We need a digital metal-gear servo for people who build walking robots, arms and large steered models. They wreck plastic gears and can't pay for industrial actuators. It's a middle-priced product, so cost counts, but not ahead of surviving. Plan on 300,000 a year. It sells as the 25 kg·cm class: 2.4 N·m at stall for moments, and 0.8 N·m for good, which is 3.4 kg on a 24 mm horn, often in still air. No-load speed is 60° in 0.14 s, both at 6.8 V. Travel is 270° from 500 to 2500 µs pulses, on any supply from 4.8 to 6.8 V. It must know its angle at power-up, with no more than about 1° of play at the horn.

It has to drop into brackets people already own. The body passes through a 40.5 × 20.5 mm opening and hangs from two end tabs, at most 55 mm over both, on four M4 screws at 49.5 × 10 mm. There's 31 mm free below the tabs. The shaft sits 10 mm off the middle of the body, towards the lead, and its tip may be 52 mm above the lowest point. Horns are the usual 25-tooth spline, 5.9 mm across, with an M3 centre screw. The lead is about 30 cm, with a three-way JR-pattern plug for 0.64 mm pins at 2.54 mm. Those contacts carry 3 A. Keep it under 75 g. The case should hold IP66, because these things get hosed down.

We have the usual shop and suppliers for this trade: presswork, die casting, plastics and rubber, powder metal, machining and gear cutting, extrusions, heat treatment, plating and coating, electronics assembly, and catalogue hardware.

## Design

**A fast motor and a slow, strong shaft in 20 mm of width**

The bracket opening sets a body of 40 × 20 mm. At the shaft I need 2.4 N·m for moments, which is 100 N on a 24 mm horn, and 60° in 0.14 s, which is about 71 rpm. The motor has to fit across the 20 mm. A 16 mm can in a 16.2 mm bore leaves 1.9 mm of wall each side. I stand it upright at the end away from the output. Lying down, it would need a bevel or crown mesh to turn the drive upward. With its 21 mm length the tags end 0.4 mm above the floor, so the motor sets how far the body hangs below the tabs. A brushless motor would outlast it but needs six switches and commutation, so at this price I take a brushed one: 20,700 rpm at 6.8 V, 0.91 Ω, 13.4 mN·m at 4.4 A.

With no speed to spare, any drag would make the shaft slower than asked, so I aim 5% above 71.4 rpm, at 75. The ratio is then 20,700 / 75 = 276. Three meshes would be cheaper than four. If the last stays at 12:32 for strength, the other two must make about 10:1 each, and even at module 0.25 a 10-tooth pinion then needs a wheel 25 mm across. So there are four meshes, 10:62, 11:51, 10:36 and 12:32, at modules 0.25, 0.3, 0.4 and 0.5. The largest wheel is 17 mm over its teeth, inside nearly 18 mm between the cover's walls.

Side by side, these wheels would overrun the 40 mm length, so they fold back. Gears 1 and 3 turn independently on one 2 mm axle, 11 mm from the output. Gear 2 turns on a 1.5 mm axle almost in line with the motor. That axle can't stand on the motor pinion, so a hood on the gear deck covers the pinion and carries the axle. Gear 2 is shaped like a hat and sits over the hood. A flat wheel would have to start above the hood's roof, 1.6 mm higher.

**What 300 N does to small teeth**

On the output wheel's 8 mm pitch radius, 2.4 N·m is 300 N along the pitch circle, or 331 N in all at a 25° pressure angle. I estimate nominal root stresses of 175 MPa in the output wheel, 205 in wheel 3 and 180 in wheel 2, about 0.6 of yield, still to be tested. The pinions of gears 2 and 3 are case-hardened 16MnCr5, turned and hobbed. Wheel 2 is free-cutting brass and wheel 3 phosphor bronze. Each wheel is pressed on a stub of shortened pinion teeth, so the teeth carry the torque and no key is needed. Gear 1 is metal injection moulded in one piece, because only 0.25 mm separates its wheel from wheel 2 and a hob has no run-out there. The motor pinion is cut from drawn brass pinion wire.

The output gear is one piece of C260 brass: wheel, bearing seats, seal groove and spline. Cold forming makes its blind slot, then it is turned, hobbed and tapped. The seal groove and the neck above it are its weakest sections in twist, 5.2 mm outside with the 3 mm thread inside: 2,400 N·mm / 24.6 mm³ = 98 MPa.

Plain bushes for this shaft would cost less, but at a friction of 0.1 they take 331 × 0.1 × 3 = 100 N·mm, 4% of stall, and they wear into play at the horn. I use two 6 × 10 × 2.5 ball bearings, 9.7 mm apart between centres. The lower one sits inside the gear's hub, on a boss of the deck, which saves its height. It is 6.75 mm of those 9.7 from the upper bearing to the mesh, so the lower bearing takes 331 × 6.75 / 9.7 = 230 N and the upper one 101 N.

**Knowing the angle**

A magnetic sensor doesn't wear, but it wants its chip close to the magnet, and the board's upper face lies 17.5 mm below the output gear. That means a second board. A potentiometer under the deck, on the output axis, reads the shaft directly and has 300° of track. Its 1.5 mm blade enters the gear's slot between crush ribs 1.41 mm apart, so the sensor adds no play. It will wear, and its life isn't shown yet; if the track doesn't last, the magnetic sensor and its second board must come in.

Tooth thinning gives 0.035 mm at 8 mm radius in the last mesh, or 0.25°, and about 0.4° with the earlier meshes. With the play of the bores I estimate 0.9° at the horn, with the seats exactly in place.

**Heat out, water out**

At 0.8 N·m the motor draws 0.8 / (276 × 0.70) / 3.05 mN·m/A = 1.36 A and turns 1.7 W into heat. An all-plastic case is cheaper but would wrap the motor in an insulator. I make the middle of the case from extruded aluminium, sawn, milled and anodised, and glue the motor into its bore. Over roughly 64 cm² of surface at 10 W/m²K, 1.7 W warms the case by about 27 K if the plastic covers shed their share; through the aluminium's 24 cm² alone it would be 70 K.

Both covers and the deck are injection moulded in PA6-GF30. It takes the tabs, bosses, bearing seats and thread-forming screws in one shot each, and 300,000 a year pays for the moulds. Walls are about 1 mm with 0.6° of draft. Brass bushes spread the load on the plastic at three of the four axle ends; the foot of gear 2's axle is pressed straight into the deck.

Each case joint has a 0.6 mm silicone cord squeezed to 0.45 mm. There are O-rings under the four screw heads and round the shaft, and a rubber relief fills the lead's notch.

**Three amps through the plug**

The FR4 board, 19.6 × 15.9 mm, lies beside the motor, between ribs of the case and posts of the bottom cover. The controller chops the motor at 4.4 A, and sooner on a low supply, so that the mean from the plug never passes 2.9 A. After 2 s at the limit, or at 70 °C, it falls back to 1.36 A. The 22 AWG lead drops about 0.09 V at 2.9 A over 0.6 m there and back. Two wires run to the motor and three to the potentiometer, these in a slack loop so that the board can be lifted out. No wire crosses a moving joint.

**Closing it up**

The deck, with its bush and far axle, drops into the middle case. The centre axle, gear 1 and the lower bearing follow from above, then the motor and potentiometer from below. The output gear goes on next, turned until the blade finds its slot, then gears 2 and 3, and grease. The upper bearing, shaft seal and case ring go on before the top cover. The wires are soldered, and the board, lower ring and bottom cover close the underside. Four 2 × 32 screws run right through into the top cover. Each axle stands between two blind floors, so both are bought ground to length, +0/−0.1 mm; a longer pin could hold the cover open. Taking out the four screws opens both ends, but the motor is glued and stays.

**Against the brief**

- **Stall torque:** 13.4 mN·m × 276 × 0.70 = 2.6 N·m. At 65% efficiency it is 2.4 with nothing spare, and dry gears would miss it. To be tested, greased.
- **Working torque:** 0.8 N·m at 1.36 A if the train is 70% efficient; at 65% it takes 1.46 A, and the fallback must rise to that. Temperature and life to be tested. I estimate flank pressures of 690 to 820 MPa here and 1,200 to 1,400 at stall, so the brass and bronze will bed in and wear. Flanks give way from about 1.7 times yield strength, here 500 to 570 MPa, so to last at 0.8 N·m the wheels must be harder or wider.
- **Speed:** 20,700 / 276 gives 450°/s, 0.133 s for 60°, before drag. The motor loses about 940 rpm for each mN·m, so the 1,000 rpm beyond what 0.14 s needs cover about 1 mN·m of drag at its shaft, a quarter of its working torque. To be tested, greased; if the train drags more, the motor must be wound faster again. At the same current a faster winding costs torque in the same proportion, and at 65% efficiency stall has none to give, so the limits are 4.4 A and 1.36 A, where a motor with no speed to spare would need 4.2 and 1.3. At stall the motor takes 4.4² × 0.91 = 17.6 W, or 2.6 A from the plug; whether that keeps to 2.9 A with the losses of the bridge is to be tested.
- **Travel and pulses:** ±135° lies inside the track. The controller sets the range and there is no hard stop. To be tested with its firmware.
- **Angle at power-up:** missed. The angle is known within the 300° of track, but with no hard stop, a shaft forced past that while the power is off gives no true reading until it is turned back. The output gear must get a stop that allows more than 270° but ends inside the track; its place and its strength against a forced horn have to be worked out, and the gear must then go on the right way round, as the blade also fits its slot half a turn off. Beside the hub, under the teeth, there is room for a lug about 1 mm wide and 1.4 mm high. At 2.4 N·m it would press on the deck with about 250 MPa, more than that plastic bears, so the lug has to meet metal. The model below doesn't have this stop, and I won't release it without one.
- **Play:** missed at the limits. To the estimated 0.9° the seats' tolerances can add 0.06 mm between the last two gears, and 2 × 0.06 × tan 25° at 8 mm radius is another 0.4°, against 1° in all. The seats need tighter zones, or those gears pairing by size. To be tested.
- **Supply and plug:** 4.8 to 6.8 V, with the mean limited to 2.9 A against 3 A. To be tested with the firmware.
- **Bracket, horn and lead:** the sizes are met. The body is 40 × 20 mm, the tabs span 54.5 with holes at 49.5 × 10, the shaft is 10 mm off the middle, and 28.1 mm hangs below the tabs, screw heads included. The relief's rubber nose stands 5.7 mm out from the end, so the servo has to be tilted into the opening, lead end first; to be tested in a bracket. The shaft tip is at 45.7 mm. Spline, M3 thread, lead and plug are as asked.
- **Mass:** the nominal 60 g is too low and must be corrected. My sum of the pieces is about 65 g, plus about 4 g of lead. That is under 75 g, to be weighed.
- **IP66:** to be tested. It covers the case only; the plug is open.
- **Cost:** not costed; to be priced at 300,000 a year before release.

The weakest spots are the shaft's two bearings, each with a static rating of about 220 N. At stall the lower one carries 230 N, and a 24 mm horn pulling one way adds about 50 N; pulling the other way, it brings the upper one to about 250 N. Either can thus go over its rating, and a moment is enough to dent the races, so I must fit bearings rated above 280 N, with seats to match. The 2 mm centre axle bends at an estimated 800 MPa at stall, so it has to be a hardened pin, and that is still to be tested. Together with the tooth wear, that is why stall is for moments only.

design.py (build123d, millimetres) builds the pieces and their assembly, and ends with product, the parts list, where each made piece names the folder of its shop programs. Its other words: bodies: what moves as one, the first standing still; joins: how the copies of a body hold; joints: a tree, each at 0 in the pose drawn; couples: gears, screws, belts and cables; cables: drawn only; order: each copy with the way it comes from, and how far; show: about six seconds of the product at work; yearly: how many are made in a year; spec: the ratings, loads, sizes and flows of such a product; drives: what moves each axis; tools: tool points with their payload; tolerances: datums, sizes and fits that matter, by piece. Part 1 of 2:

FILE: design.py
"""Standard-size 25 kg cm digital servo: 276:1 metal gears, 270 degrees, 4.8 to 6.8 V."""

import functools
import math

from build123d import *


# Case. Heights count from the underside of the bottom cover; +x is the cable end.
LENGTH, WIDTH, HEIGHT = 40, 20, 40.4
CORNER_R = 1.3
WALL = 1.0
DRAFT = 0.6
LEAD_IN = 0.3
SLIP, SNUG = 0.1, 0.025  # play a side at lips and pockets, and at pilots
SEAM = 0.1
SLEEVE_LOW, SLEEVE_TOP = 7.2, 27.6
LIP_H = 1.0
RIM_T = 1.0  # the covers' wall at the lips
LIP_L, LIP_W, LIP_R = LENGTH - 2 * (RIM_T + SLIP), WIDTH - 2 * (RIM_T + SLIP), 1.4
LIP_END, LIP_TOP = SLEEVE_LOW - LIP_H, SLEEVE_TOP + LIP_H
LOWER_RIM, UPPER_RIM = SLEEVE_LOW - SEAM, SLEEVE_TOP + SEAM

# Seals, squeezed by a fifth to a quarter, in glands that they fill to 85% at most
CORD, CORD_ROOM, RIM_LAND = 0.6, 0.45, 0.36
SCREW_CORD, SCREW_SEAL_SEAT_D, SCREW_SEAL_SEAT_H = 0.6, 3.45, 0.46
SHAFT_CORD, SHAFT_GROOVE_Z, SHAFT_GROOVE_W = 0.6, 40.3, 0.8

# Case screws
SCREW_PITCH_X, SCREW_PITCH_Y = 35, 15
SCREW_D, SCREW_L, SCREW_THREAD_L, SCREW_LEAD = 2, 32, 10, 0.8
HEAD_D, HEAD_H = 4, 1.4
SCREW_HOLE_D, PILOT_D, PILOT_DEPTH = 2.2, 1.7, 7.5
SCREW_BOSS_R = 1.8
NOTCH, NOTCH_DEPTH = 4.7, 1.0
STAND = HEAD_H - NOTCH_DEPTH  # the servo stands on its screw heads
SCREWS = [(sx * SCREW_PITCH_X / 2, sy * SCREW_PITCH_Y / 2) for sx in (1, -1) for sy in (-1, 1)]

# Mounting tabs: standard servo bay, four holes on 49.5 x 10
TAB_SPAN, TAB_W, TAB_T, TAB_R = 54.5, 18.6, 3, 2.5
MOUNT_X, MOUNT_Y, MOUNT_D, MOUNT_SLOT = 49.5, 10, 4.5, 2.7
TAB_RIB_W, TAB_RIB_H, TAB_RIB_TOE, TAB_RIB_KNEE_X, TAB_RIB_END_X = 1.3, 2, 0.4, 22, 26.2
TAB_RIB_KNEE_R = 4

# Top of the top cover
SHOULDER_Z, LEDGE_Z, LEDGE_FROM_X, KNEE_X, KNEE_R = 36.7, 39.9, 1.5, 13.9, 2
CROWN_W, CROWN_FOOT_W, CROWN_R = 17.6, 19, 0.8
CROWN_FAR_X, CROWN_FOOT_X, CROWN_NEAR_X, CROWN_NEAR_Z = -16.2, -17.8, 19.3, 37.4
BOSS_TOP, BOSS_R, BOSS_SLOPE, BOSS_BLEND, SHAFT_HOLE_D = 41.5, 5.8, 38, 1, 6.15
GROOVE_X, GROOVE_W, GROOVE_DEPTH, TONGUE_R = -3.7, 1.1, 0.5, 2.6
LABEL_X, LABEL_L, LABEL_W, LABEL_T, LABEL_R = -10, 10.6, 15.7, 0.15, 0.5
DIMPLE_X, DIMPLE_D, DIMPLE_DEPTH = -6, 1.6, 0.2
EDGE_R = 0.25
INSIDE_R = 0.3
CEILING, VAULT_W, VAULT_FAR_X = 39, 15.6, -15.4

# Bottom cover
FLOOR_T = 1.2
BEVEL_W, BEVEL_H = 0.5, 1.0

# Axes
OUTPUT_X = 10
CENTRE_X = OUTPUT_X - 11
MOTOR_X = CENTRE_X - 8.9
FAR_X = CENTRE_X - 9.2  # beyond the motor, so that gear 1 drops on past this axle's boss

# Involute gears as (module, teeth, profile shift, pressure angle, thinning for backlash); 276:1 in all
MOTOR_PINION, WHEEL_1 = (0.25, 10, 0.45, 20, 0.02), (0.25, 62, -0.85, 20, 0.05)
PINION_1, WHEEL_2 = (0.3, 11, 0.45, 20, 0.015), (0.3, 51, -0.77, 20, 0.025)
PINION_2, WHEEL_3 = (0.4, 10, 0.15, 25, 0.02), (0.4, 36, -0.15, 25, 0.02)
PINION_3, OUTPUT_WHEEL = (0.5, 12, 0, 25, 0.025), (0.5, 32, 0, 25, 0.01)
# Wheels 2 and 3 are pressed on a stub of shortened pinion teeth: (stub diameter, minor diameter of the wheel's hole)
STUB_2, STUB_3 = (4.3, 3.5), (6.3, 5.2)
STUB_PRESS = 0.05
EDGE_BREAK, MOUTH = 0.15, 0.05  # chamfers at small edges, and at the pinions' bores
# Axles and the finished bores that run on them, greased
CENTRE_AXLE_D, CENTRE_AXLE_L, FAR_AXLE_D, FAR_AXLE_L = 2, 14, 1.5, 10
AXLE_UNDER_LENGTH = 0.1  # each axle stands between two blind floors, so it may be this much short and never long
RUNNING, SLIDING, AXLE_PRESS = 0.03, 0.01, 0.015  # on the diameter: gears, bushes, and the far axle in the deck
CENTRE_BORE, FAR_BORE = CENTRE_AXLE_D + RUNNING, FAR_AXLE_D + RUNNING
END_FLOAT = 0.2  # of all that turns on one axle
DECK_POSITION, COVER_POSITION = 0.12, 0.13  # tolerance zones of the moulded axle and bearing seats
# Brass bushes as (outside, bore); they grip the plastic by a knurl
CENTRE_BUSH, FAR_BUSH, BUSH_L, KNURL_GRIP = (5, CENTRE_AXLE_D + SLIDING), (3, FAR_AXLE_D + SLIDING), 1.8, 0.05

# Gear deck, sunk in a rebate of the middle case, and the levels of the train
REBATE_L, REBATE_W, REBATE_R = 36.8, 16.8, 1.5
DECK_TOP, DECK_T, DECK_WALL, DECK_WALL_FROM_X = 26.5, 1.2, 0.85, 2.5
DECK_LOW = DECK_TOP - DECK_T
PAD_TOP = DECK_TOP + 0.2  # the face of the deck's bush, on which gear 1 runs
PLINTH_D, PLINTH_H = 13, 0.8
HOOD_D, HOOD_ROOM_D, HOOD_ROOM_Z, HOOD_TOP = 6.2, 4.2, 28, 29.3
AXLE_BOSS_D, RIB_T = 3.5, 0.9
GEAR_1_Z = PAD_TOP + END_FLOAT / 4
WHEEL_1_T, PINION_1_L = 0.7, 2.6
GEAR_2_Z, WHEEL_2_T = 27.7, 1.5
HAT_D, HAT_H, HAT_ROOM_D, HAT_WEB = 9.4, 5.7, 7, 1.9
PINION_2_Z = GEAR_2_Z + HAT_H - HAT_WEB
FAR_BOSS_TOP = PINION_2_Z - END_FLOAT / 2
GEAR_3_Z = GEAR_1_Z + PINION_1_L + END_FLOAT / 4
TRAIN_TOP = 37.2
WHEEL_3_Z, WHEEL_3_T = 34.6, 2.5
MOTOR_PINION_Z, MOTOR_PINION_L, MOTOR_PINION_BORE = 25.7, 2, 1.48
BUSH_Z = TRAIN_TOP + END_FLOAT / 2
AXLE_TOP = PAD_TOP - BUSH_L + CENTRE_AXLE_L

# Output: two MR106 ball bearings
BEARING_BORE, BEARING_D, BEARING_W = 6, 10, 2.5
SEAT_FIT = 0.006  # the gear's journal is a light press in the upper bearing; its hub slips over the lower one
JOURNAL_D, HUB_SEAT_D = BEARING_BORE + SEAT_FIT, BEARING_D + SEAT_FIT
BOSS_PRESS, COVER_PRESS = 0.05, 0.02  # of the bearings in their full-round plastic seats
BEARING_HEADROOM = 0.15  # the cover closes on the deck before it meets the bearing
INNER_SHOULDER_D, OUTER_SHOULDER_D, SHOULDER_RELIEF = 6.6, 8.8, 0.2
UNDERCUT, UNDERCUT_W, UNDERCUT_RAMP = 0.15, 0.5, 0.3  # at the gear's two shoulders, so that the rings seat flat
OUTPUT_Z, UPPER_BEARING_Z = 27.7, 37.4
HUB_D, HUB_H, OUTPUT_FACE = 12.4, 1.6, 5.1
COLLAR_D, COLLAR_TOP, NECK_D = 5.95, 41.45, 5.2  # the seal's groove is as deep as the neck
# Spline: 25T servo horn standard, V teeth 5.9 across, M3 horn screw; the hob rounds the bottoms of the grooves
SPLINE_TEETH, SPLINE_D, SPLINE_ROOT_D, SPLINE_TIP_LAND, SPLINE_ROOT_LAND = 25, 5.9, 5.4, 0.12, 0.15
SPLINE_TOP, SPLINE_L, SPLINE_CHAMFER = 45.3, 3.35, 0.45
HORN_THREAD, HORN_THREAD_L, HORN_DRILL, HORN_DRILL_L, HORN_SINK_D = 3, 6, 2.5, 7.6, 3.7
SLOT_L, SLOT_W, SLOT_DEPTH, SLOT_SINK_D, SLOT_SINK_H = 4.6, 1.7, 2.4, 4, 1.2  # a cone leads the potentiometer's blade in
SLOT_RIB_PITCH, BLADE_GRIP = 1.8, 0.09  # the slot's ribs bite into the blade

# Motor
MOTOR_D, MOTOR_L, MOTOR_TOP = 16, 21, 24.1
MOTOR_NOSE_D, MOTOR_NOSE_H, MOTOR_SHAFT_D = 6, 1.2, 1.5
MOTOR_TAG_Y, MOTOR_TAG_H = 5.5, 1.5
ROTOR_D, ROTOR_L = 10.8, 14

# Potentiometer
POT_L, POT_W, POT_H = 11, 10, 4.7
POT_BUSH_D, POT_BUSH_H, POT_SHAFT_D, POT_SHAFT_H, POT_BLADE, POT_BLADE_H = 4.2, 3.5, 3, 7.2, 1.5, 2.4
POT_TAG_PITCH, POT_TAG_OUT, POT_TAG_DROP = 2.5, 1.4, 1.2
POT_POCKET_H = 2.5

# The deck's two cored bores as (diameter, z)
DECK_BOSS_TOP = OUTPUT_Z + BEARING_W - 0.1
HOOD_ROOM = [(0, MOTOR_TOP), (MOTOR_NOSE_D + 2 * LEAD_IN, MOTOR_TOP), (MOTOR_NOSE_D + 2 * SNUG, MOTOR_TOP + LEAD_IN), (MOTOR_NOSE_D + 2 * SNUG, DECK_LOW + 0.2),
             (HOOD_ROOM_D, DECK_LOW + 0.2), (HOOD_ROOM_D - 0.2, HOOD_ROOM_Z), (0, HOOD_ROOM_Z)]
POT_BORE = [(0, DECK_LOW), (POT_BUSH_D + 2 * LEAD_IN, DECK_LOW), (POT_BUSH_D + SLIP * 1.5, DECK_LOW + LEAD_IN), (POT_BUSH_D + 2 * SNUG, DECK_BOSS_TOP), (0, DECK_BOSS_TOP)]

# Inside of the middle case, and the board
SLEEVE_WALL = 1.85
CHAMBER_FAR_X, PORT_SLIT = -6, 1.3
STOP_XS, STOP_W, STOP_H = (4, 13.2), 1.2, 0.9
BOARD_Z, BOARD_T, BOARD_FAR_X, BOARD_PLAY, BOARD_R = 9.2, 1.0, -1.6, 0.2, 0.8
LEAD_PADS = [(13.9, y) for y in (-2.2, 0, 2.2)]  # ground, supply, signal
MOTOR_PADS = [(0, y) for y in (-6.55, 6.55)]
POT_PADS = [(x, 4.15) for x in (16.2, 14.2, 12.2)]  # 3.3 V, wiper, ground

# Strain relief and lead
WIRE_D, HOOKUP_D, LEAD_Z = 1.35, 0.9, 4.9
LOOP_BEND, LOOP_STEP, LOOP_R, LOOP_NEST = 3, 1.1, 6.4, 1.1  # the potentiometer's wires
RELIEF_NOTCH_W, RELIEF_NOTCH_LOW, RELIEF_NOTCH_R, RELIEF_FLARE = 4.7, 3.45, 0.6, 12  # its flanks open upward and lead the neck in
RELIEF_SQUEEZE, RELIEF_BORE_D, RELIEF_WEB, RELIEF_FUNNEL = 0.3, 1.2, 0.4, 30  # the rubber is tight in the notch and on the lead
FLANGE_W, FLANGE_H, FLANGE_T = 6.8, 4.1, 1.0
NOSE_ROOT, NOSE_TIP, NOSE_END_X = (6.2, 3.6), (5.6, 2.7), 25.7
# The coil, one row a turn: x, y, z of its middle above the floor, radius, heading of its axis
COIL = [(33.4, 1.5, 7.5, 5.0, 72), (34.3, 14.0, 7.3, 5.3, 80), (33.6, 23.6, 6.6, 5.0, 86), (32.8, 31.6, 6.1, 4.9, 88), (32.7, 38.8, 6.3, 5.1, 88),
        (33.1, 44.9, 6.1, 5.0, 88), (33.4, 50.6, 6.6, 5.5, 88), (33.4, 56.3, 7.1, 6.0, 90), (33.6, 63.0, 7.4, 6.3, 98), (33.0, 69.0, 7.4, 6.4, 118)]
COIL_TURNS, COIL_LEAN = 8.375, 14
# Plug: JR servo pattern, for three 0.64 square pins at 2.54 pitch
PLUG_L, PLUG_W, PLUG_T, PLUG_PITCH, PIN = 14, 7.9, 2.6, 2.54, 0.64
PLUG_AT, PLUG_HEADING, PLUG_DIP = (30.8, 64.8, 13.7), 202, 6
PLUG_KEY, PLUG_KEY_FROM = 0.4, 5.5
CONTACT, CONTACT_FROM, CONTACT_TO = 1.7, 2.5, 13


def tip_d(gear):
    module, teeth, shift = gear[:3]
    return module * (teeth + 2 + 2 * shift)


def root_d(gear):
    module, teeth, shift = gear[:3]
    return module * (teeth - 2.5 + 2 * shift)


def polar(radius, angle):
    return (radius * math.cos(angle), radius * math.sin(angle))


def flank(gear, inner_d, outer_d, tight):
    """(radius, half the tooth's angle) up the involute, between two diameters."""
    module, teeth, shift, pressure_angle, thinned = gear
    alpha = math.radians(pressure_angle)
    base = module * teeth * math.cos(alpha) / 2
    at_base = (math.pi / 2 + 2 * shift * math.tan(alpha) - (thinned + tight) / module) / teeth + math.tan(alpha) - alpha
    start = max(base, inner_d / 2)
    radii = [start + (outer_d / 2 - start) * k / 2 for k in range(3)]
    return [(r, at_base - math.tan(math.acos(base / r)) + math.acos(base / r)) for r in radii]


def toothed(gear, inner_d=None, outer_d=None, tight=0):
    """The outline of a spur gear, with a tooth on +x."""
    inner_d, outer_d = inner_d or root_d(gear), outer_d or tip_d(gear)
    side, step = flank(gear, inner_d, outer_d, tight), 2 * math.pi / gear[1]
    foot, tip = side[0][1], side[-1][1]
    edges = []
    for k in range(gear[1]):
        mid = k * step
        for way in (-1, 1):
            edges.append(Edge.make_three_point_arc(*[polar(r, mid + way * a) for r, a in side]))
            if side[0][0] > inner_d / 2:
                edges.append(Edge.make_line(polar(inner_d / 2, mid + way * foot), polar(side[0][0], mid + way * foot)))
        edges.append(Edge.make_three_point_arc(*[polar(outer_d / 2, mid + a) for a in (-tip, 0, tip)]))
        edges.append(Edge.make_three_point_arc(*[polar(inner_d / 2, mid + a) for a in (foot, step / 2, step - foot)]))
    face = Face(Wire(edges))
    return face if face.normal_at().Z > 0 else -face


def stub_hole(pinion, stub):
    """The broached hole by which a wheel sits on its pinion, tight on tips and flanks."""
    return toothed(pinion, stub[1], stub[0] - STUB_PRESS, STUB_PRESS)


def serrations():
    """The outline of the spline: straight flanks, and a groove on +x."""
    step = 2 * math.pi / SPLINE_TEETH
    root, tip = SPLINE_ROOT_LAND / SPLINE_ROOT_D, SPLINE_TIP_LAND / SPLINE_D
    tooth = [(SPLINE_ROOT_D, root), (SPLINE_D, step / 2 - tip), (SPLINE_D, step / 2 + tip), (SPLINE_ROOT_D, step - root)]
    return Face(Wire.make_polygon([polar(d / 2, k * step + a) for k in range(SPLINE_TEETH) for d, a in tooth]))


def section(points, x=0):
    """Half a round body as (diameter, z) corners, about an upright axis at x."""
    return Face(Wire.make_polygon([(x + d / 2, 0, z) for d, z in points]))


def upright(x):
    return Axis((x, 0, 0), (0, 0, 1))


def level(z):
    return Plane.XY.offset(z)


def corner_blocks(z, reach):
    """Four blocks that fill the corners of the case, rounded about the screws."""
    with BuildSketch(level(z)) as blocks:
        with GridLocations(SCREW_PITCH_X + 4, SCREW_PITCH_Y + 4, 2, 2):
            RectangleRounded(4 + 2 * reach, 4 + 2 * reach, reach)
    return blocks.sketch


def bush_seat(bush, x, mouth, floor):
    """The blind seat of a knurled bush, from its mouth to its floor."""
    d, lead = bush[0] - KNURL_GRIP, math.copysign(EDGE_BREAK, floor - mouth)
    return section([(0, mouth), (d + 2 * EDGE_BREAK, mouth), (d, mouth + lead), (d, floor), (0, floor)], x)


def seal_rebate(z):
    """The step inside a cover's rim that squeezes the case ring."""
    with BuildSketch(level(z)) as rebate:
        RectangleRounded(LENGTH - 2 * RIM_LAND, WIDTH - 2 * RIM_LAND, CORNER_R - RIM_LAND)
    return rebate.sketch


def mounting_tabs():
    """Both slotted tabs as one plate with rounded upper edges, each with a rib."""
    top = UPPER_RIM + TAB_T
    with BuildPart() as rib:
        with BuildSketch(Plane.XZ) as side:
            half = [(TAB_RIB_END_X, top - 1), (TAB_RIB_END_X, top + TAB_RIB_TOE), (TAB_RIB_KNEE_X, top + TAB_RIB_H)]
            Polygon(*half, *[(-x, z) for x, z in reversed(half)], align=None)
            fillet(side.vertices().group_by(Axis.Y)[-1], TAB_RIB_KNEE_R)
            fillet(side.vertices().group_by(Axis.Y)[1], TAB_RIB_TOE)
        extrude(amount=TAB_RIB_W / 2, both=True)
        fillet([e for e in rib.edges() if abs(e.center().Y) > TAB_RIB_W / 4 and e.center().Z > top - 0.9], EDGE_R)
    with BuildPart() as tabs:
        with BuildSketch(level(UPPER_RIM)):
            RectangleRounded(TAB_SPAN, TAB_W, TAB_R)
            with GridLocations(MOUNT_X, MOUNT_Y, 2, 2):
                Circle(MOUNT_D / 2, mode=Mode.SUBTRACT)
            with GridLocations(MOUNT_X + MOUNT_D, MOUNT_Y, 2, 2):
                Rectangle(MOUNT_D, MOUNT_SLOT, mode=Mode.SUBTRACT)
        extrude(amount=TAB_T, taper=DRAFT)
        fillet(tabs.faces().sort_by(Axis.Z)[-1].edges(), EDGE_R)
        add(rib.part)
    return tabs.part


@functools.cache
def top_skin():
    """The top cover's outside as one solid."""
    with BuildPart() as crown:
        for z, far, width in ((SHOULDER_Z - WALL, CROWN_FOOT_X, CROWN_FOOT_W), (HEIGHT, CROWN_FAR_X, CROWN_W)):
            near = CROWN_NEAR_X + (HEIGHT - z) * 0.02
            with BuildSketch(level(z)):
                with Locations(((far + near) / 2, 0)):
                    RectangleRounded(near - far, width, CROWN_R)
        loft(ruled=True)
        fall = (HEIGHT - CROWN_NEAR_Z) / (CROWN_NEAR_X - KNEE_X)
        with BuildSketch(Plane.XZ) as side:
            Polygon((-LENGTH, UPPER_RIM), (LENGTH / 2, UPPER_RIM), (LENGTH / 2, HEIGHT - fall * (LENGTH / 2 - KNEE_X)), (KNEE_X, HEIGHT), (-LENGTH, HEIGHT), align=None)
            fillet(side.vertices().sort_by_distance((KNEE_X, HEIGHT, 0))[0], KNEE_R)
        extrude(amount=WIDTH, both=True, mode=Mode.INTERSECT)
        fillet([e for face in crown.faces() if face.normal_at().Z > 0.8 for e in face.edges() if abs(e.center().Y) > 1 or not -15 < e.center().X < 18], EDGE_R)
        # Conical boss round the shaft, which runs on down the sloping end
        with BuildSketch(Plane.XZ) as cone:
            foot_r = BOSS_R + (BOSS_TOP - CROWN_NEAR_Z) * math.tan(math.radians(BOSS_SLOPE))
            with Locations((OUTPUT_X, 0)):
                Polygon((0, CROWN_NEAR_Z), (-foot_r, CROWN_NEAR_Z), (-BOSS_R, BOSS_TOP), (0, BOSS_TOP), align=None)
            fillet(cone.vertices().group_by(Axis.Y)[-1].sort_by(Axis.X)[0], 2 * EDGE_R)
        revolve(axis=upright(OUTPUT_X))
        flank_of_boss = crown.faces().filter_by(GeomType.CONE).sort_by(SortBy.AREA)[-1]
        fillet([e for e in flank_of_boss.edges() if e.bounding_box().max.Z < HEIGHT + 0.01], BOSS_BLEND)
    with BuildPart() as skin:
        with BuildSketch(level(UPPER_RIM)):
            RectangleRounded(LENGTH, WIDTH, CORNER_R)
        extrude(amount=HEIGHT - UPPER_RIM, taper=DRAFT)
        with BuildSketch(Plane.XZ) as side:
            Polygon((-LENGTH / 2, 0), (LENGTH / 2, 0), (LENGTH / 2, SHOULDER_Z), (KNEE_X, LEDGE_Z), (LEDGE_FROM_X, LEDGE_Z), (-LENGTH / 2, SHOULDER_Z), align=None)
            fillet(side.vertices().group_by(Axis.Y)[-1], KNEE_R)
        extrude(amount=WIDTH, both=True, mode=Mode.INTERSECT)
        fillet([e for face in skin.faces() if abs(face.normal_at().Z) < 0.1 for e in face.edges() if e.bounding_box().min.Z > SHOULDER_Z - 1], EDGE_R)
        add(crown.part)
        # Groove and tongue in front of the label, and the label's recess
        with BuildSketch(level(HEIGHT - GROOVE_DEPTH + 0.02)):
            with Locations((GROOVE_X, 0)):
                Rectangle(GROOVE_W, WIDTH, align=(Align.MIN, Align.CENTER))
                Circle(TONGUE_R + GROOVE_W)
                Circle(TONGUE_R, mode=Mode.SUBTRACT)
                Rectangle(WIDTH, WIDTH, align=(Align.MAX, Align.CENTER), mode=Mode.SUBTRACT)
        extrude(amount=GROOVE_DEPTH, mode=Mode.SUBTRACT)
        with BuildSketch(level(HEIGHT)):
            with Locations((LABEL_X, 0)):
                RectangleRounded(LABEL_L + 0.2, LABEL_W + 0.2, LABEL_R + 0.1)
        extrude(amount=-LABEL_T, mode=Mode.SUBTRACT)
        with Locations((DIMPLE_X, 0, HEIGHT)):
            Hole(DIMPLE_D / 2, LABEL_T + DIMPLE_DEPTH)
        add(mounting_tabs())
    return skin.part


def make_top_cover():
    boss_end, bushes = UPPER_BEARING_Z, ((CENTRE_BUSH, CENTRE_X), (FAR_BUSH, FAR_X))
    seat_d, seat_top = BEARING_D - COVER_PRESS, UPPER_BEARING_Z + BEARING_W + BEARING_HEADROOM
    bore_low = seat_top + SHOULDER_RELIEF / 2
    with BuildPart() as room:
        with BuildSketch(level(UPPER_RIM)):
            RectangleRounded(LENGTH - 2 * RIM_T, WIDTH - 2 * RIM_T, LIP_R)
        extrude(amount=CEILING - UPPER_RIM + 1, taper=DRAFT)
        eaves = SHOULDER_Z - WALL - 0.1
        with BuildSketch(Plane.XZ):
            Polygon((-LENGTH / 2, 0), (LENGTH / 2, 0), (LENGTH / 2, eaves), (KNEE_X - 0.7, CEILING), (LEDGE_FROM_X + 1.5, CEILING), (-LENGTH / 2, eaves), align=None)
        extrude(amount=WIDTH, both=True, mode=Mode.INTERSECT)
        fillet([e for face in room.faces() if abs(face.normal_at().Z) < 0.1 for e in face.edges() if e.bounding_box().min.Z > eaves - 1], INSIDE_R)
        with BuildSketch(level(CEILING)):
            with Locations(((VAULT_FAR_X + OUTPUT_X) / 2, 0)):
                RectangleRounded(OUTPUT_X - VAULT_FAR_X, VAULT_W, CROWN_R)
        extrude(amount=eaves - CEILING, taper=-2 * DRAFT)
        # Screw bosses and two ribs, which bear on the middle case and hold the deck down; bosses for the bearing and the two bushes
        extrude(corner_blocks(LIP_TOP, SCREW_BOSS_R), amount=CEILING - LIP_TOP, taper=-DRAFT, mode=Mode.SUBTRACT)
        with BuildSketch(level(LIP_TOP)):
            with Locations(*[(DECK_WALL_FROM_X + RIB_T, side * WIDTH / 2) for side in (-1, 1)]):
                Rectangle(RIB_T, WIDTH - REBATE_W + 2 * DECK_WALL)
        extrude(amount=CEILING - LIP_TOP + 0.1, taper=-DRAFT, mode=Mode.SUBTRACT)
        with BuildSketch(level(boss_end)):
            with Locations((OUTPUT_X, 0)):
                Circle(BEARING_D / 2 + WALL + 0.2)
            for bush, x in bushes:
                with Locations((x, 0)):
                    Circle(bush[0] / 2 + WALL)
            with Locations(((FAR_X + OUTPUT_X) / 2, 0)):
                Rectangle(OUTPUT_X - FAR_X, WALL)
        extrude(amount=CEILING - boss_end + 0.1, mode=Mode.SUBTRACT)
    with BuildPart() as cover:
        add(top_skin())
        add(room.part, mode=Mode.SUBTRACT)
        extrude(seal_rebate(UPPER_RIM), amount=CORD_ROOM - SEAM, mode=Mode.SUBTRACT)
        # Bearing seat, and the bore in which the shaft's seal runs
        revolve(section([(0, boss_end), (BEARING_D + 2 * LEAD_IN, boss_end), (seat_d, boss_end + LEAD_IN), (seat_d, seat_top), (OUTER_SHOULDER_D, seat_top),
                         (OUTER_SHOULDER_D, bore_low), (SHAFT_HOLE_D + 2 * EDGE_BREAK, bore_low), (SHAFT_HOLE_D, bore_low + LEAD_IN), (SHAFT_HOLE_D, BOSS_TOP), (0, BOSS_TOP)], OUTPUT_X),
                upright(OUTPUT_X), mode=Mode.SUBTRACT)
        for bush, x in bushes:
            revolve(bush_seat(bush, x, boss_end, BUSH_Z + BUSH_L), upright(x), mode=Mode.SUBTRACT)
        with Locations(Plane.YX.offset(-LIP_TOP)):
            with GridLocations(SCREW_PITCH_Y, SCREW_PITCH_X, 2, 2):
                CounterSinkHole(PILOT_D / 2, PILOT_D / 2 + LEAD_IN, PILOT_DEPTH, 90)
    return cover.part


@functools.cache
def bottom_skin():
    """The bottom cover's outside as one solid."""
    with BuildPart() as skin:
        with BuildSketch(level(LOWER_RIM)):
            RectangleRounded(LENGTH, WIDTH, CORNER_R)
        extrude(amount=BEVEL_H - LOWER_RIM, taper=DRAFT)
        extrude(skin.faces().sort_by(Axis.Z)[0], amount=BEVEL_H, taper=math.degrees(math.atan(BEVEL_W / BEVEL_H)))
        # Corner notches for the screw heads, with seats for their O-rings
        with BuildSketch():
            with GridLocations(LENGTH, WIDTH, 2, 2):
                RectangleRounded(2 * NOTCH, 2 * NOTCH, HEAD_D / 2)
        extrude(amount=NOTCH_DEPTH, mode=Mode.SUBTRACT)
        with BuildSketch(level(NOTCH_DEPTH)):
            with Locations(*SCREWS):
                Circle(SCREW_SEAL_SEAT_D / 2)
        extrude(amount=SCREW_SEAL_SEAT_H, mode=Mode.SUBTRACT)
    return skin.part


def relief_notch(x, top, grown=0):
    """The cable notch's outline across the case at x; the strain relief's neck is that outline, grown."""
    low, half = RELIEF_NOTCH_LOW - grown, RELIEF_NOTCH_W / 2 + grown
    flare = (top - low) * math.tan(math.radians(RELIEF_FLARE))
    with BuildSketch(Plane.YZ.offset(x)) as notch:
        outline = Polygon((-half, low), (half, low), (half + flare, top), (-half - flare, top), align=None)
        fillet(outline.vertices().group_by(Axis.Y)[0], RELIEF_NOTCH_R + grown)
    return notch.sketch


def make_bottom_cover():
    post_y = WIDTH / 2 - SLEEVE_WALL - BOARD_PLAY - 0.55
    with BuildPart() as room:
        with BuildSketch(level(LOWER_RIM)):
            RectangleRounded(LENGTH - 2 * RIM_T, WIDTH - 2 * RIM_T, LIP_R)
        extrude(amount=FLOOR_T - LOWER_RIM, taper=DRAFT)
        fillet(room.edges().group_by(Axis.Z)[0], INSIDE_R)
        # Screw bosses, which bear on the middle case, and the floor's steps over the notches
        extrude(corner_blocks(LIP_END, SCREW_BOSS_R), amount=-LIP_END, taper=-DRAFT, mode=Mode.SUBTRACT)
        extrude(corner_blocks(0, NOTCH + WALL - (LENGTH - SCREW_PITCH_X) / 2), amount=NOTCH_DEPTH + WALL, mode=Mode.SUBTRACT)
    with BuildPart() as cover:
        add(bottom_skin())
        add(room.part, mode=Mode.SUBTRACT)
        extrude(seal_rebate(LOWER_RIM), amount=SEAM - CORD_ROOM, mode=Mode.SUBTRACT)
        with Locations(*[(x, y, LIP_END) for x, y in SCREWS]):
            CounterSinkHole(SCREW_HOLE_D / 2, SCREW_HOLE_D / 2 + EDGE_BREAK, LIP_END, 90)
        # Four posts shut the board in under the ribs of the middle case, with play so that the cover always closes
        with BuildSketch(level(FLOOR_T)):
            with Locations(*[(x, way * post_y) for x in STOP_XS for way in (-1, 1)]):
                Rectangle(STOP_W + 0.2, 1.1)
        extrude(amount=BOARD_Z - BOARD_PLAY - FLOOR_T, taper=DRAFT)
        with BuildSketch(level(FLOOR_T)):
            with Locations(*[(x, way * (post_y + 1)) for x in STOP_XS for way in (-1, 1)]):
                Rectangle(WALL, 2)
        extrude(amount=LIP_END - LEAD_IN - FLOOR_T, taper=DRAFT)
        # Notch for the strain relief
        extrude(relief_notch(LENGTH / 2, LOWER_RIM), amount=2 * WALL, both=True, mode=Mode.SUBTRACT)
    return cover.part


def sleeve_section():
    """The extrusion: motor cradle, chamber, open screw ports and four ribs that stop the board."""
    near, side = LENGTH / 2 - SLEEVE_WALL, WIDTH / 2 - SLEEVE_WALL
    with BuildSketch() as void:
        with Locations(((near + CHAMBER_FAR_X) / 2, 0)):
            RectangleRounded(near - CHAMBER_FAR_X, 2 * side, 0.5)
        with Locations((MOTOR_X, 0)):
            Circle(MOTOR_D / 2 + SLIP)
        add(corner_blocks(0, SCREW_BOSS_R + 0.1), mode=Mode.SUBTRACT)
        with Locations(*[(x, way * side) for x in STOP_XS for way in (-1, 1)]):
            RectangleRounded(STOP_W, 2 * STOP_H, 0.4, mode=Mode.SUBTRACT)
        for x, y in SCREWS:
            with Locations((x, y)):
                Circle(SCREW_HOLE_D / 2)
                Rectangle(3, PORT_SLIT, math.degrees(math.atan2(-math.copysign(1, y), -math.copysign(1, x))), (Align.MIN, Align.CENTER))
    with BuildSketch() as profile:
        RectangleRounded(LENGTH, WIDTH, CORNER_R)
        add(void.sketch, mode=Mode.SUBTRACT)
    return profile.sketch


def make_middle_case():
    with BuildPart() as sleeve:
        extrude(sleeve_section().moved(Location((0, 0, LIP_END))), amount=LIP_TOP - LIP_END)
        # Lips that centre the covers and carry their rings
        with BuildSketch(level(LIP_END), level(SLEEVE_TOP)):
            Rectangle(LENGTH, WIDTH)
            RectangleRounded(LIP_L, LIP_W, LIP_R, mode=Mode.SUBTRACT)
        extrude(amount=LIP_H, mode=Mode.SUBTRACT)
        ends = sleeve.faces().sort_by(Axis.Z)
        chamfer(ends[0].outer_wire().edges() + ends[-1].outer_wire().edges(), EDGE_BREAK)
        # The ribs are cut back to the board's upper face
        with BuildSketch(level(LIP_END)):
            with Locations(*[(x, 0) for x in STOP_XS]):
                Rectangle(2 * STOP_W, WIDTH - 2 * SLEEVE_WALL)
        extrude(amount=BOARD_Z + BOARD_T - LIP_END, mode=Mode.SUBTRACT)
        # Rebate that seats and locates the deck
        with BuildSketch(level(DECK_LOW)):
            RectangleRounded(REBATE_L, REBATE_W, REBATE_R)
        extrude(amount=LIP_TOP - DECK_LOW, mode=Mode.SUBTRACT)
    return sleeve.part


def make_gear_deck():
    """The plate that carries the train."""
    length, width, notch_r = REBATE_L - 2 * SLIP, REBATE_W - 2 * SLIP, SCREW_HOLE_D / 2
    with BuildPart() as raised:
        # Hood over the motor pinion, with the far axle's boss
        for diameter, top in ((HOOD_D, HOOD_TOP), (AXLE_BOSS_D, FAR_BOSS_TOP)):
            with BuildSketch(level(DECK_TOP)):
                with Locations((FAR_X, 0)):
                    Circle(diameter / 2)
            extrude(amount=top - DECK_TOP, taper=DRAFT)
        # Shoulder of the lower bearing, on a plinth that takes the bending moment
        for diameter, top in ((PLINTH_D, DECK_TOP + PLINTH_H), (INNER_SHOULDER_D, OUTPUT_Z)):
            with BuildSketch(level(DECK_TOP)):
                with Locations((OUTPUT_X, 0)):
                    Circle(diameter / 2)
            extrude(amount=top - DECK_TOP)
        # Gear 1 comes down between them
        with BuildSketch(level(DECK_TOP)):
            with Locations((CENTRE_X, 0)):
                Circle(tip_d(WHEEL_1) / 2 + SLIP)
        extrude(amount=FAR_BOSS_TOP - DECK_TOP, taper=-DRAFT, mode=Mode.SUBTRACT)
    with BuildPart() as deck:
        with BuildSketch(level(DECK_LOW)):
            Rectangle(length, width)
        extrude(amount=LIP_TOP - DECK_LOW)
        chamfer(deck.edges().group_by(Axis.Z)[0], LEAD_IN)
        # Its corners are notched for the screws; a wall stays round each notch for the cover to bear on, and stiffens the output end
        extrude(corner_blocks(DECK_LOW, notch_r), amount=LIP_TOP - DECK_LOW, mode=Mode.SUBTRACT)
        with BuildSketch(level(DECK_TOP)):
            Rectangle(length - 2 * DECK_WALL, width - 2 * DECK_WALL)
            with Locations((DECK_WALL_FROM_X, 0)):
                Rectangle(LENGTH, WIDTH, align=(Align.MAX, Align.CENTER))
            add(corner_blocks(0, notch_r + DECK_WALL), mode=Mode.SUBTRACT)
        extrude(amount=LIP_TOP - DECK_TOP, mode=Mode.SUBTRACT)
        add(raised.part)
        boss_d = BEARING_BORE + BOSS_PRESS
        revolve(section([(0, OUTPUT_Z), (boss_d, OUTPUT_Z), (boss_d, DECK_BOSS_TOP - LEAD_IN), (boss_d - 2 * LEAD_IN, DECK_BOSS_TOP), (0, DECK_BOSS_TOP)], OUTPUT_X), upright(OUTPUT_X))
        # Below: the motor's pilot and the ribs that it bears on, and the boss of the centre bush
        with BuildSketch(level(DECK_LOW)):
            with Locations((MOTOR_X, 0)):
                Circle(MOTOR_NOSE_D / 2 + WALL + 0.1)
                for angle in (0, 90):
                    Rectangle(MOTOR_D - WALL, RIB_T, angle)
            with Locations((CENTRE_X, 0)):
                Circle(CENTRE_BUSH[0] / 2 + WALL)
                Rectangle(OUTPUT_X - CENTRE_X - POT_L / 2 - WALL / 2, 3 * RIB_T, align=(Align.MIN, Align.CENTER))
        extrude(amount=MOTOR_TOP - DECK_LOW)
        # The potentiometer's pocket, with a rib to each side
        with BuildSketch(level(DECK_LOW)):
            with Locations((OUTPUT_X, 0)):
                RectangleRounded(POT_L + 2 * (WALL + SLIP), POT_W + 2 * (WALL + SLIP), WALL)
                Rectangle(WALL, WIDTH - 2 * (SLEEVE_WALL + LEAD_IN))
                Rectangle(POT_L + 2 * SLIP, POT_W + 2 * SLIP, mode=Mode.SUBTRACT)
        extrude(amount=-POT_POCKET_H)
        chamfer(deck.faces().sort_by(Axis.Z)[0].inner_wires()[0].edges(), LEAD_IN)
        # Holes
        revolve(section(HOOD_ROOM, MOTOR_X), upright(MOTOR_X), mode=Mode.SUBTRACT)
        revolve(section(POT_BORE, OUTPUT_X), upright(OUTPUT_X), mode=Mode.SUBTRACT)
        revolve(bush_seat(CENTRE_BUSH, CENTRE_X, DECK_TOP, PAD_TOP - BUSH_L), upright(CENTRE_X), mode=Mode.SUBTRACT)
        with Locations((FAR_X, 0, FAR_BOSS_TOP)):
            CounterSinkHole((FAR_AXLE_D - AXLE_PRESS) / 2, FAR_AXLE_D / 2 + EDGE_BREAK, FAR_BOSS_TOP - AXLE_TOP + FAR_AXLE_L, 90)
    return deck.part


def pinion_outline(gear, length, stub=None, stub_l=0):
    """(diameter, z) along a pinion's blank, the stub lowest."""
    tip, c = tip_d(gear), EDGE_BREAK
    low = [(stub[0] - 2 * c, 0), (stub[0], c), (stub[0], stub_l), (tip, stub_l)] if stub else [(tip - 2 * c, 0), (tip, c)]
    return [*low, (tip, length - c), (tip - 2 * c, length)]


def pinion(gear, length, bore, stub=None, stub_l=0):
    with BuildPart() as part:
        revolve(section([(bore, MOUTH), (bore + 2 * MOUTH, 0), *pinion_outline(gear, length, stub, stub_l), (bore + 2 * MOUTH, length), (bore, length - MOUTH)]), Axis.Z)
        extrude(toothed(gear, outer_d=tip_d(gear) + 0.02), amount=length, mode=Mode.INTERSECT)
    return part.part


def make_motor_pinion():
    return pinion(MOTOR_PINION, MOTOR_PINION_L, MOTOR_PINION_BORE)


def make_second_pinion():
    return pinion(PINION_2, TRAIN_TOP - PINION_2_Z, FAR_BORE, STUB_2, HAT_WEB)


def make_third_pinion():
    """It is fitted stub up."""
    return pinion(PINION_3, TRAIN_TOP - GEAR_3_Z, CENTRE_BORE, STUB_3, TRAIN_TOP - WHEEL_3_Z)


def make_first_gear():
    """Wheel and pinion in one."""
    with BuildPart() as gear:
        extrude(toothed(WHEEL_1), amount=WHEEL_1_T)
        extrude(toothed(PINION_1), amount=PINION_1_L)
        with Locations(Plane.YX):
            CounterSinkHole(CENTRE_BORE / 2, CENTRE_BORE / 2 + EDGE_BREAK, PINION_1_L, 90)
    return gear.part


def make_second_wheel():
    """Hat-shaped: its hollow sits over the deck's hood."""
    with BuildPart() as wheel:
        extrude(toothed(WHEEL_2), amount=WHEEL_2_T)
        with BuildSketch():
            Circle(HAT_D / 2)
        extrude(amount=HAT_H)
        chamfer(wheel.edges().group_by(Axis.Z)[-1], LEAD_IN)
        with Locations(Plane.YX):
            CounterSinkHole(HAT_ROOM_D / 2, HAT_ROOM_D / 2 + LEAD_IN, HAT_H - HAT_WEB, 90)
        extrude(stub_hole(PINION_2, STUB_2), amount=HAT_H, mode=Mode.SUBTRACT)
    return wheel.part


def make_third_wheel():
    with BuildPart() as wheel:
        extrude(toothed(WHEEL_3), amount=WHEEL_3_T)
        extrude(stub_hole(PINION_3, STUB_3), amount=WHEEL_3_T, mode=Mode.SUBTRACT)
    return wheel.part


def stem_outline():
    """(diameter, z) up the output gear's stem, in the case: bearing shoulder, journal, seal groove, collar and neck."""
    journal_top, groove_top = UPPER_BEARING_Z + BEARING_W, SHAFT_GROOVE_Z + SHAFT_GROOVE_W
    return [(INNER_SHOULDER_D, OUTPUT_Z + HUB_H + OUTPUT_FACE), (INNER_SHOULDER_D, UPPER_BEARING_Z), (JOURNAL_D, UPPER_BEARING_Z), (JOURNAL_D, journal_top - EDGE_BREAK),
            (COLLAR_D, journal_top), (COLLAR_D, SHAFT_GROOVE_Z), (NECK_D, SHAFT_GROOVE_Z), (NECK_D, groove_top), (COLLAR_D, groove_top), (COLLAR_D, COLLAR_TOP),
            (NECK_D, COLLAR_TOP), (NECK_D, SPLINE_TOP - SPLINE_L)]


def seat_outline():
    """(diameter, z) into the output gear's hub: lead-in, seat of the lower bearing, and undercut at its shoulder."""
    wide, start = HUB_SEAT_D + 2 * UNDERCUT, BEARING_W - 2 * UNDERCUT_RAMP
    return [(HUB_SEAT_D + 2 * LEAD_IN, 0), (HUB_SEAT_D, LEAD_IN), (HUB_SEAT_D, start), (wide, start + UNDERCUT_RAMP), (wide, BEARING_W)]


def blade_slot():
    """The slot that turns the potentiometer; four crush ribs grip its blade without play."""
    with BuildSketch() as slot:
        SlotOverall(SLOT_L, SLOT_W)
        with GridLocations(SLOT_RIB_PITCH, SLOT_W, 2, 2):
            RegularPolygon((SLOT_W - POT_BLADE + BLADE_GRIP) / 2, 4, mode=Mode.SUBTRACT)
    return slot.sketch


def make_output_gear():
    top, floor = SPLINE_TOP - OUTPUT_Z, BEARING_W + SHOULDER_RELIEF
    with BuildPart() as spline:
        revolve(section([(0, top - SPLINE_L), (NECK_D, top - SPLINE_L), (SPLINE_D + 0.02, top - SPLINE_L + SPLINE_CHAMFER), (SPLINE_D + 0.02, top - SPLINE_CHAMFER),
                         (SPLINE_D - 2 * SPLINE_CHAMFER, top), (0, top)]), Axis.Z)
        extrude(serrations(), amount=top, mode=Mode.INTERSECT)
    with BuildPart() as gear:
        revolve(section([(0, 0), (HUB_D - 2 * LEAD_IN, 0), (HUB_D, LEAD_IN), (HUB_D, HUB_H + OUTPUT_FACE), *[(d, z - OUTPUT_Z) for d, z in stem_outline()], (0, top - SPLINE_L)]), Axis.Z)
        extrude(toothed(OUTPUT_WHEEL).moved(Location((0, 0, HUB_H))), amount=OUTPUT_FACE)
        add(spline.part)
        # Seat of the lower bearing, and the slot that turns the potentiometer, with its lead-in
        revolve(section([(0, 0), *seat_outline(), (OUTER_SHOULDER_D, BEARING_W),
                         (OUTER_SHOULDER_D, floor), (SLOT_SINK_D, floor), (0, floor + SLOT_SINK_H)]), Axis.Z, mode=Mode.SUBTRACT)
        extrude(blade_slot().moved(Location((0, 0, floor))), amount=SLOT_DEPTH, mode=Mode.SUBTRACT)
        # Undercut at the upper bearing's shoulder
        with BuildSketch(level(UPPER_BEARING_Z - OUTPUT_Z)):
            Circle(INNER_SHOULDER_D / 2)
            Circle(JOURNAL_D / 2 - UNDERCUT, mode=Mode.SUBTRACT)
        extrude(amount=UNDERCUT_W, mode=Mode.SUBTRACT)
        # Thread for the horn screw
        with Locations((0, 0, top)):
            CounterSinkHole(HORN_THREAD / 2, HORN_SINK_D / 2, HORN_THREAD_L, 90)
            Hole(HORN_DRILL / 2, HORN_DRILL_L)
    return gear.part


def knurled_bush(outside, bore):
    """The axle enters at z = 0."""
    with BuildPart() as bush:
        Cylinder(outside / 2, BUSH_L, align=(Align.CENTER, Align.CENTER, Align.MIN))
        chamfer(bush.edges().sort_by(Axis.Z)[-1], EDGE_BREAK)
        with Locations(Plane.YX):
            CounterSinkHole(bore / 2, bore / 2 + EDGE_BREAK, BUSH_L, 90)
    return bush.part


def make_axle_bush():
    return knurled_bush(*FAR_BUSH)


def make_centre_bush():
    return knurled_bush(*CENTRE_BUSH)


def relief_bore(overrun):
    """The passage for the three-wire ribbon, which is threaded through a funnel at the inner end."""
    inner_end = Plane.YZ.offset(-RIM_T - FLANGE_T)
    with BuildPart() as bore:
        with BuildSketch(inner_end):
            with GridLocations(WIRE_D, 0, 3, 1):
                Circle(RELIEF_BORE_D / 2)
            Rectangle(2 * WIRE_D, RELIEF_WEB)
        extrude(amount=NOSE_END_X - LENGTH / 2 + RIM_T + FLANGE_T)
        with BuildSketch(inner_end) as mouth:
            SlotOverall(3 * WIRE_D + LEAD_IN, WIRE_D + LEAD_IN)
        extrude(amount=FLANGE_T, taper=RELIEF_FUNNEL)
        extrude(mouth.sketch, amount=-overrun)
    return bore.part


def make_strain_relief():
    """Its origin is the middle of the lead, on the end face of the case."""
    with BuildPart() as relief:
        with BuildSketch(Plane.YZ):
            RectangleRounded(FLANGE_W, FLANGE_H, 0.5)
        extrude(amount=FLANGE_T)
        fillet(relief.edges().group_by(Axis.X)[-1], EDGE_R)
        for x, size in ((FLANGE_T, NOSE_ROOT), (NOSE_END_X - LENGTH / 2, NOSE_TIP)):
            with BuildSketch(Plane.YZ.offset(x)):
                RectangleRounded(*size, 0.5)
        loft(ruled=True)
        fillet(relief.edges().group_by(Axis.X)[-1], EDGE_R)
        # Neck in the cover's notch, and the inner flange under the middle case's lip
        extrude(relief_notch(0, SLEEVE_LOW - CORD_ROOM, RELIEF_SQUEEZE).moved(Location((0, 0, -LEAD_Z))), amount=RIM_T, dir=(-1, 0, 0))
        with BuildSketch(Plane.YZ.offset(-RIM_T)):
            with Locations((0, LIP_END - LEAD_Z)):
                RectangleRounded(FLANGE_W + 0.4, LIP_END - LEAD_Z + FLANGE_H / 2, 0.5, align=(Align.CENTER, Align.MAX))
        extrude(amount=-FLANGE_T)
        add(relief_bore(WALL), mode=Mode.SUBTRACT)
    return relief.part


def make_label():
    with BuildPart() as label:
        with BuildSketch():
            RectangleRounded(LABEL_L, LABEL_W, LABEL_R)
        extrude(amount=LABEL_T)
    return label.part


def board_outline():
    near, side = LENGTH / 2 - SLEEVE_WALL - BOARD_PLAY, WIDTH / 2 - SLEEVE_WALL - BOARD_PLAY
    cut_x, cut_y = (pitch / 2 - SCREW_BOSS_R - 0.1 - BOARD_PLAY for pitch in (SCREW_PITCH_X, SCREW_PITCH_Y))
    with BuildSketch() as outline:
        half = [(BOARD_FAR_X, -side), (cut_x, -side), (cut_x, -cut_y), (near, -cut_y)]
        Polygon(*half, *[(x, -y) for x, y in reversed(half)], align=None)
        fillet(outline.vertices(), BOARD_R)
    return outline.sketch


def make_control_board():
    with BuildPart() as board:
        extrude(board_outline(), amount=BOARD_T)
    return board.part


# Bought parts
def make_motor():
    """Its origin is the middle of the front face."""
    with BuildPart() as motor:
        Cylinder(MOTOR_D / 2, MOTOR_L, align=(Align.CENTER, Align.CENTER, Align.MAX))
        fillet(motor.edges().filter_by(GeomType.CIRCLE), 0.5)
        Cylinder(MOTOR_NOSE_D / 2, MOTOR_NOSE_H, align=(Align.CENTER, Align.CENTER, Align.MIN))
        chamfer(motor.edges().sort_by(Axis.Z)[-1], LEAD_IN)
        with Locations((0, 0, -MOTOR_L)):
            Cylinder(2.5, 1, align=(Align.CENTER, Align.CENTER, Align.MAX))
            with GridLocations(0, 2 * MOTOR_TAG_Y, 1, 2):
                Box(0.3, 1.5, MOTOR_TAG_H, align=(Align.CENTER, Align.CENTER, Align.MAX))
        with Locations((0, 0, MOTOR_NOSE_H)):
            Hole(MOTOR_SHAFT_D / 2 + 0.02, MOTOR_NOSE_H + MOTOR_L)
        with Locations((0, 0, -MOTOR_L / 2 + 0.8)):
            Cylinder(ROTOR_D / 2 + 0.2, ROTOR_L + 0.2, mode=Mode.SUBTRACT)
    return motor.part


def make_motor_rotor():
    with BuildPart() as rotor:
        with BuildSketch(level(0.1 - MOTOR_L)):
            Circle(MOTOR_SHAFT_D / 2)
        extrude(amount=MOTOR_L - 0.1 + MOTOR_PINION_Z + MOTOR_PINION_L - MOTOR_TOP)
        chamfer(rotor.edges().sort_by(Axis.Z)[-1], EDGE_BREAK)
        with Locations((0, 0, -MOTOR_L / 2 + 0.8)):
            Cylinder(ROTOR_D / 2, ROTOR_L)
            with PolarLocations(4.6, 3):
                Box(3, 1.2, ROTOR_L, mode=Mode.SUBTRACT)
    return rotor.part

def make_potentiometer():
    """Its origin is the middle of the face that bears on the deck."""
    with BuildPart() as pot:
        Box(POT_L, POT_W, POT_H, align=(Align.CENTER, Align.CENTER, Align.MAX))
        fillet(pot.edges().filter_by(Axis.Z), 0.5)
        Cylinder(POT_BUSH_D / 2, POT_BUSH_H, align=(Align.CENTER, Align.CENTER, Align.MIN))
        chamfer(pot.edges().sort_by(Axis.Z)[-1], EDGE_BREAK)
        with Locations((0, 0, POT_BUSH_H)):
            Hole(POT_SHAFT_D / 2 + 0.03, POT_BUSH_H + 3)
        with Locations(*[(-POT_L / 2, k * POT_TAG_PITCH, 0.8 - POT_H) for k in (-1, 0, 1)]):
            Box(POT_TAG_OUT, 1, 0.3, align=(Align.MAX, Align.CENTER, Align.MAX))
            with Locations((-POT_TAG_OUT, 0, 0)):
                Box(0.3, 1, 0.8 + POT_TAG_DROP, align=(Align.CENTER, Align.CENTER, Align.MAX))
    return pot.part


def make_potentiometer_shaft():
    with BuildPart() as shaft:
        with BuildSketch(level(-2.95)):
            Circle(POT_SHAFT_D / 2)
        extrude(amount=2.95 + POT_SHAFT_H)
        with Locations(*[(0, way * (POT_BLADE + POT_SHAFT_D) / 2, POT_SHAFT_H) for way in (-1, 1)]):
            Box(2 * POT_SHAFT_D, POT_SHAFT_D, 2 * POT_BLADE_H, mode=Mode.SUBTRACT)
        chamfer(shaft.edges().group_by(Axis.Z)[-1].filter_by(Axis.X), LEAD_IN)
    return shaft.part


def make_bearing_inner_ring():
    with BuildPart() as ring:
        revolve(section([(BEARING_BORE + 0.2, 0), (7.2, 0), (7.2, BEARING_W), (BEARING_BORE + 0.2, BEARING_W), (BEARING_BORE, BEARING_W - 0.1), (BEARING_BORE, 0.1)]), Axis.Z)
    return ring.part


def make_bearing_outer_ring():
    # Balls and cage are drawn as a band on this ring
    with BuildPart() as ring:
        revolve(section([(7.26, 0.25), (8.9, 0.25), (8.9, 0), (BEARING_D - 0.2, 0), (BEARING_D, 0.1), (BEARING_D, BEARING_W - 0.1), (BEARING_D - 0.2, BEARING_W),
                         (8.9, BEARING_W), (8.9, BEARING_W - 0.25), (7.26, BEARING_W - 0.25)]), Axis.Z)
    return ring.part


def axle(diameter, length):
    with BuildPart() as pin:
        Cylinder(diameter / 2, length, align=(Align.CENTER, Align.CENTER, Align.MAX))
        chamfer(pin.edges().filter_by(GeomType.CIRCLE), EDGE_BREAK)
    return pin.part


def make_centre_axle():
    return axle(CENTRE_AXLE_D, CENTRE_AXLE_L)


def make_far_axle():
    return axle(FAR_AXLE_D, FAR_AXLE_L)


def make_case_screw():
    """Its origin is under the head; the shank points to -z."""
    with BuildPart() as screw:
        with BuildSketch(Plane.XZ):
            with BuildLine():
                Polyline((0, HEAD_H), (0, -SCREW_L), (SCREW_D / 2 - LEAD_IN, -SCREW_L), (SCREW_D / 2, 2 * LEAD_IN - SCREW_L), (SCREW_D / 2, 0), (HEAD_D / 2, 0), (HEAD_D / 2, 0.6))
                RadiusArc((HEAD_D / 2, 0.6), (HEAD_D / 2 - 0.9, HEAD_H), -0.95)
                Line((HEAD_D / 2 - 0.9, HEAD_H), (0, HEAD_H))
            make_face()
        revolve(axis=Axis.Z)
        for plane in (Plane.XZ, Plane.YZ):
            with BuildSketch(plane):
                Polygon((-1.05, HEAD_H), (-0.35, 0.2), (0.35, 0.2), (1.05, HEAD_H), align=None)
            extrude(amount=0.25, both=True, mode=Mode.SUBTRACT)
    return screw.part


def o_ring(bore, cord):
    with BuildPart() as ring:
        Torus((bore + cord) / 2, cord / 2)
    return ring.part


def make_screw_seal():
    return o_ring(SCREW_D, SCREW_CORD)


def make_shaft_seal():
    """Stretched into its groove, and drawn midway between groove and bore."""
    return o_ring((NECK_D + SHAFT_HOLE_D) / 2 - SHAFT_CORD, SHAFT_CORD)


def make_case_seal():
    """A round ring, stretched over the lip."""
    with BuildPart() as ring:
        with BuildSketch() as line:
            RectangleRounded(LIP_L + CORD, LIP_W + CORD, LIP_R + CORD / 2)
        path = line.sketch.wire()
        with BuildSketch(Plane(path @ 0, z_dir=path % 0)):
            Circle(CORD / 2)
        sweep(sections=ring.pending_faces[-1], path=path)
    return ring.part


def make_plug_housing():
    """Its origin is the middle of the wire end; the mouth looks along +x."""
    with BuildPart() as plug:
        Box(PLUG_L, PLUG_W, PLUG_T, align=(Align.MIN, Align.CENTER, Align.CENTER))
        # Two bevels along the front of the upper edges key it in its socket
        with BuildSketch(Plane.YZ.offset(PLUG_KEY_FROM)):
            with Locations(*[(side * PLUG_W / 2, PLUG_T / 2) for side in (-1, 1)]):
                RegularPolygon(PLUG_KEY, 4)
        extrude(amount=PLUG_L, mode=Mode.SUBTRACT)
        with GridLocations(0, PLUG_PITCH, 1, 3):
            Box(CONTACT_TO, CONTACT, CONTACT, align=(Align.MIN, Align.CENTER, Align.CENTER), mode=Mode.SUBTRACT)
            Box(PLUG_L, 1, 1, align=(Align.MIN, Align.CENTER, Align.CENTER), mode=Mode.SUBTRACT)
            with Locations((9.5, 0, -PLUG_T / 2)):
                Box(3, 1.3, 1.2, mode=Mode.SUBTRACT)  # latch windows
    return plug.part


def make_plug_contact():
    with BuildPart() as contact:
        with BuildSketch(Plane.YZ.offset(CONTACT_FROM)):
            Rectangle(CONTACT, CONTACT)
        extrude(amount=CONTACT_TO - CONTACT_FROM)
        with Locations((CONTACT_TO, 0, 0)):
            Box(6, PIN, PIN, align=(Align.MAX, Align.CENTER, Align.CENTER), mode=Mode.SUBTRACT)
        with Locations((8.6, 0, -CONTACT / 2)):
            Box(1.2, 1, 0.3, align=(Align.CENTER, Align.CENTER, Align.MAX))  # barb
    return contact.part


def at(x, y, z, turn=0):
    """A place in the case, which stands on its screw heads."""
    return Location((x, y, z + STAND), (0, 0, turn))


def meshed(driver, driver_turn, driver_x, follower, follower_x):
    """The turn at which the follower's gap meets the driver's tooth."""
    toward = 0 if follower_x > driver_x else 180
    return toward + 180 + 180 / follower[1] - (driver_turn - toward) * driver[1] / follower[1]


TURN_3 = meshed(OUTPUT_WHEEL, 0, OUTPUT_X, PINION_3, CENTRE_X)
TURN_2 = meshed(WHEEL_3, TURN_3, CENTRE_X, PINION_2, FAR_X)
TURN_1 = meshed(WHEEL_2, TURN_2, FAR_X, PINION_1, CENTRE_X)
TURN_MOTOR = meshed(WHEEL_1, TURN_1, CENTRE_X, MOTOR_PINION, MOTOR_X)
UPSIDE_DOWN = Rotation(180, 0, 0)
PLUG = Location(PLUG_AT) * Rotation(0, 0, PLUG_HEADING) * Rotation(0, PLUG_DIP, 0)


def way(x, y, z, *direction):
    """A point of a cable's way in the case."""
    return ["case", [x, y, z + STAND], list(direction)]


def coil_point(turns, wire):
    """Where a wire of the ribbon (-1 brown, 0 red, 1 orange) lies after so many turns."""
    row = min(int(turns), len(COIL) - 2)
    x, y, z, radius, heading = (a + (b - a) * (turns - row) for a, b in zip(COIL[row], COIL[row + 1]))
    along = Vector(*polar(1, math.radians(heading)))
    out = along.cross(Vector(0, 0, 1)) * math.sin(2 * math.pi * turns) - Vector(0, 0, math.cos(2 * math.pi * turns))
    lean = math.radians(COIL_LEAN)
    return Vector(x, y, z) + out * radius + (along * math.cos(lean) + out * math.sin(lean)) * wire * WIRE_D


def lead_wire(wire, colour):
    """From its pad on the board through the strain relief and the coil to its contact in the plug."""
    pad_x, pad_y = LEAD_PADS[wire + 1]
    through = [way(pad_x, pad_y, BOARD_Z, 0, 0, -1), way(LENGTH / 2 - RIM_T - FLANGE_T, wire * WIRE_D, LEAD_Z, 1, 0, 0), way(NOSE_END_X, wire * WIRE_D, LEAD_Z, 1, 0, 0)]
    for eighth in range(1, round(8 * COIL_TURNS) + 1):
        turns = eighth / 8
        through.append(["case", list(coil_point(turns, wire)), list((coil_point(turns + 0.01, wire) - coil_point(turns - 0.01, wire)).normalized())])
    mouth, crimp = ((PLUG * Location((x, -wire * PLUG_PITCH, 0))).position for x in (0, CONTACT_FROM))
    through += [["case", list(point), list((crimp - mouth).normalized())] for point in (mouth, crimp)]
    return {"d": WIRE_D, "finish": colour, "through": through}


def motor_wire(side):
    pad_x, pad_y = MOTOR_PADS[side > 0]
    z = MOTOR_TOP - MOTOR_L - MOTOR_TAG_H + 0.6
    return {"d": HOOKUP_D, "finish": "#e03a20 plastic", "through": [way(MOTOR_X + 0.15, side * MOTOR_TAG_Y, z, 1, 0, 0), way(pad_x - 5.5, side * (MOTOR_TAG_Y + 0.3), z, 1, side * 0.1, 0),
                                                                    way(pad_x, pad_y, BOARD_Z, 0, 0, 1)]}


def pot_wire(k):
    """It loops round the capacitor, so that the board can be lifted out and soldered."""
    x, y, z = OUTPUT_X - POT_L / 2 - POT_TAG_OUT, (k - 1) * POT_TAG_PITCH, DECK_LOW - POT_H - POT_TAG_DROP
    (pad_x, pad_y), top = POT_PADS[k], BOARD_Z + BOARD_T
    loop_z, r = z - LOOP_BEND - k * LOOP_STEP, LOOP_R - k * LOOP_NEST
    out = Vector(OUTPUT_X - LOOP_BEND - x, -r - y).normalized()
    through = [way(x, y, z, 0, 0, -1), way(x + out.X * (z - loop_z), y + out.Y * (z - loop_z), loop_z, *out), way(OUTPUT_X, -r, loop_z, 1, 0, 0),
               way(OUTPUT_X + r, 0, loop_z, 0, 1, 0), way(pad_x, pad_y, top, 0, 0, -1)]
    return {"d": HOOKUP_D, "finish": "#e03a20 plastic", "through": through}
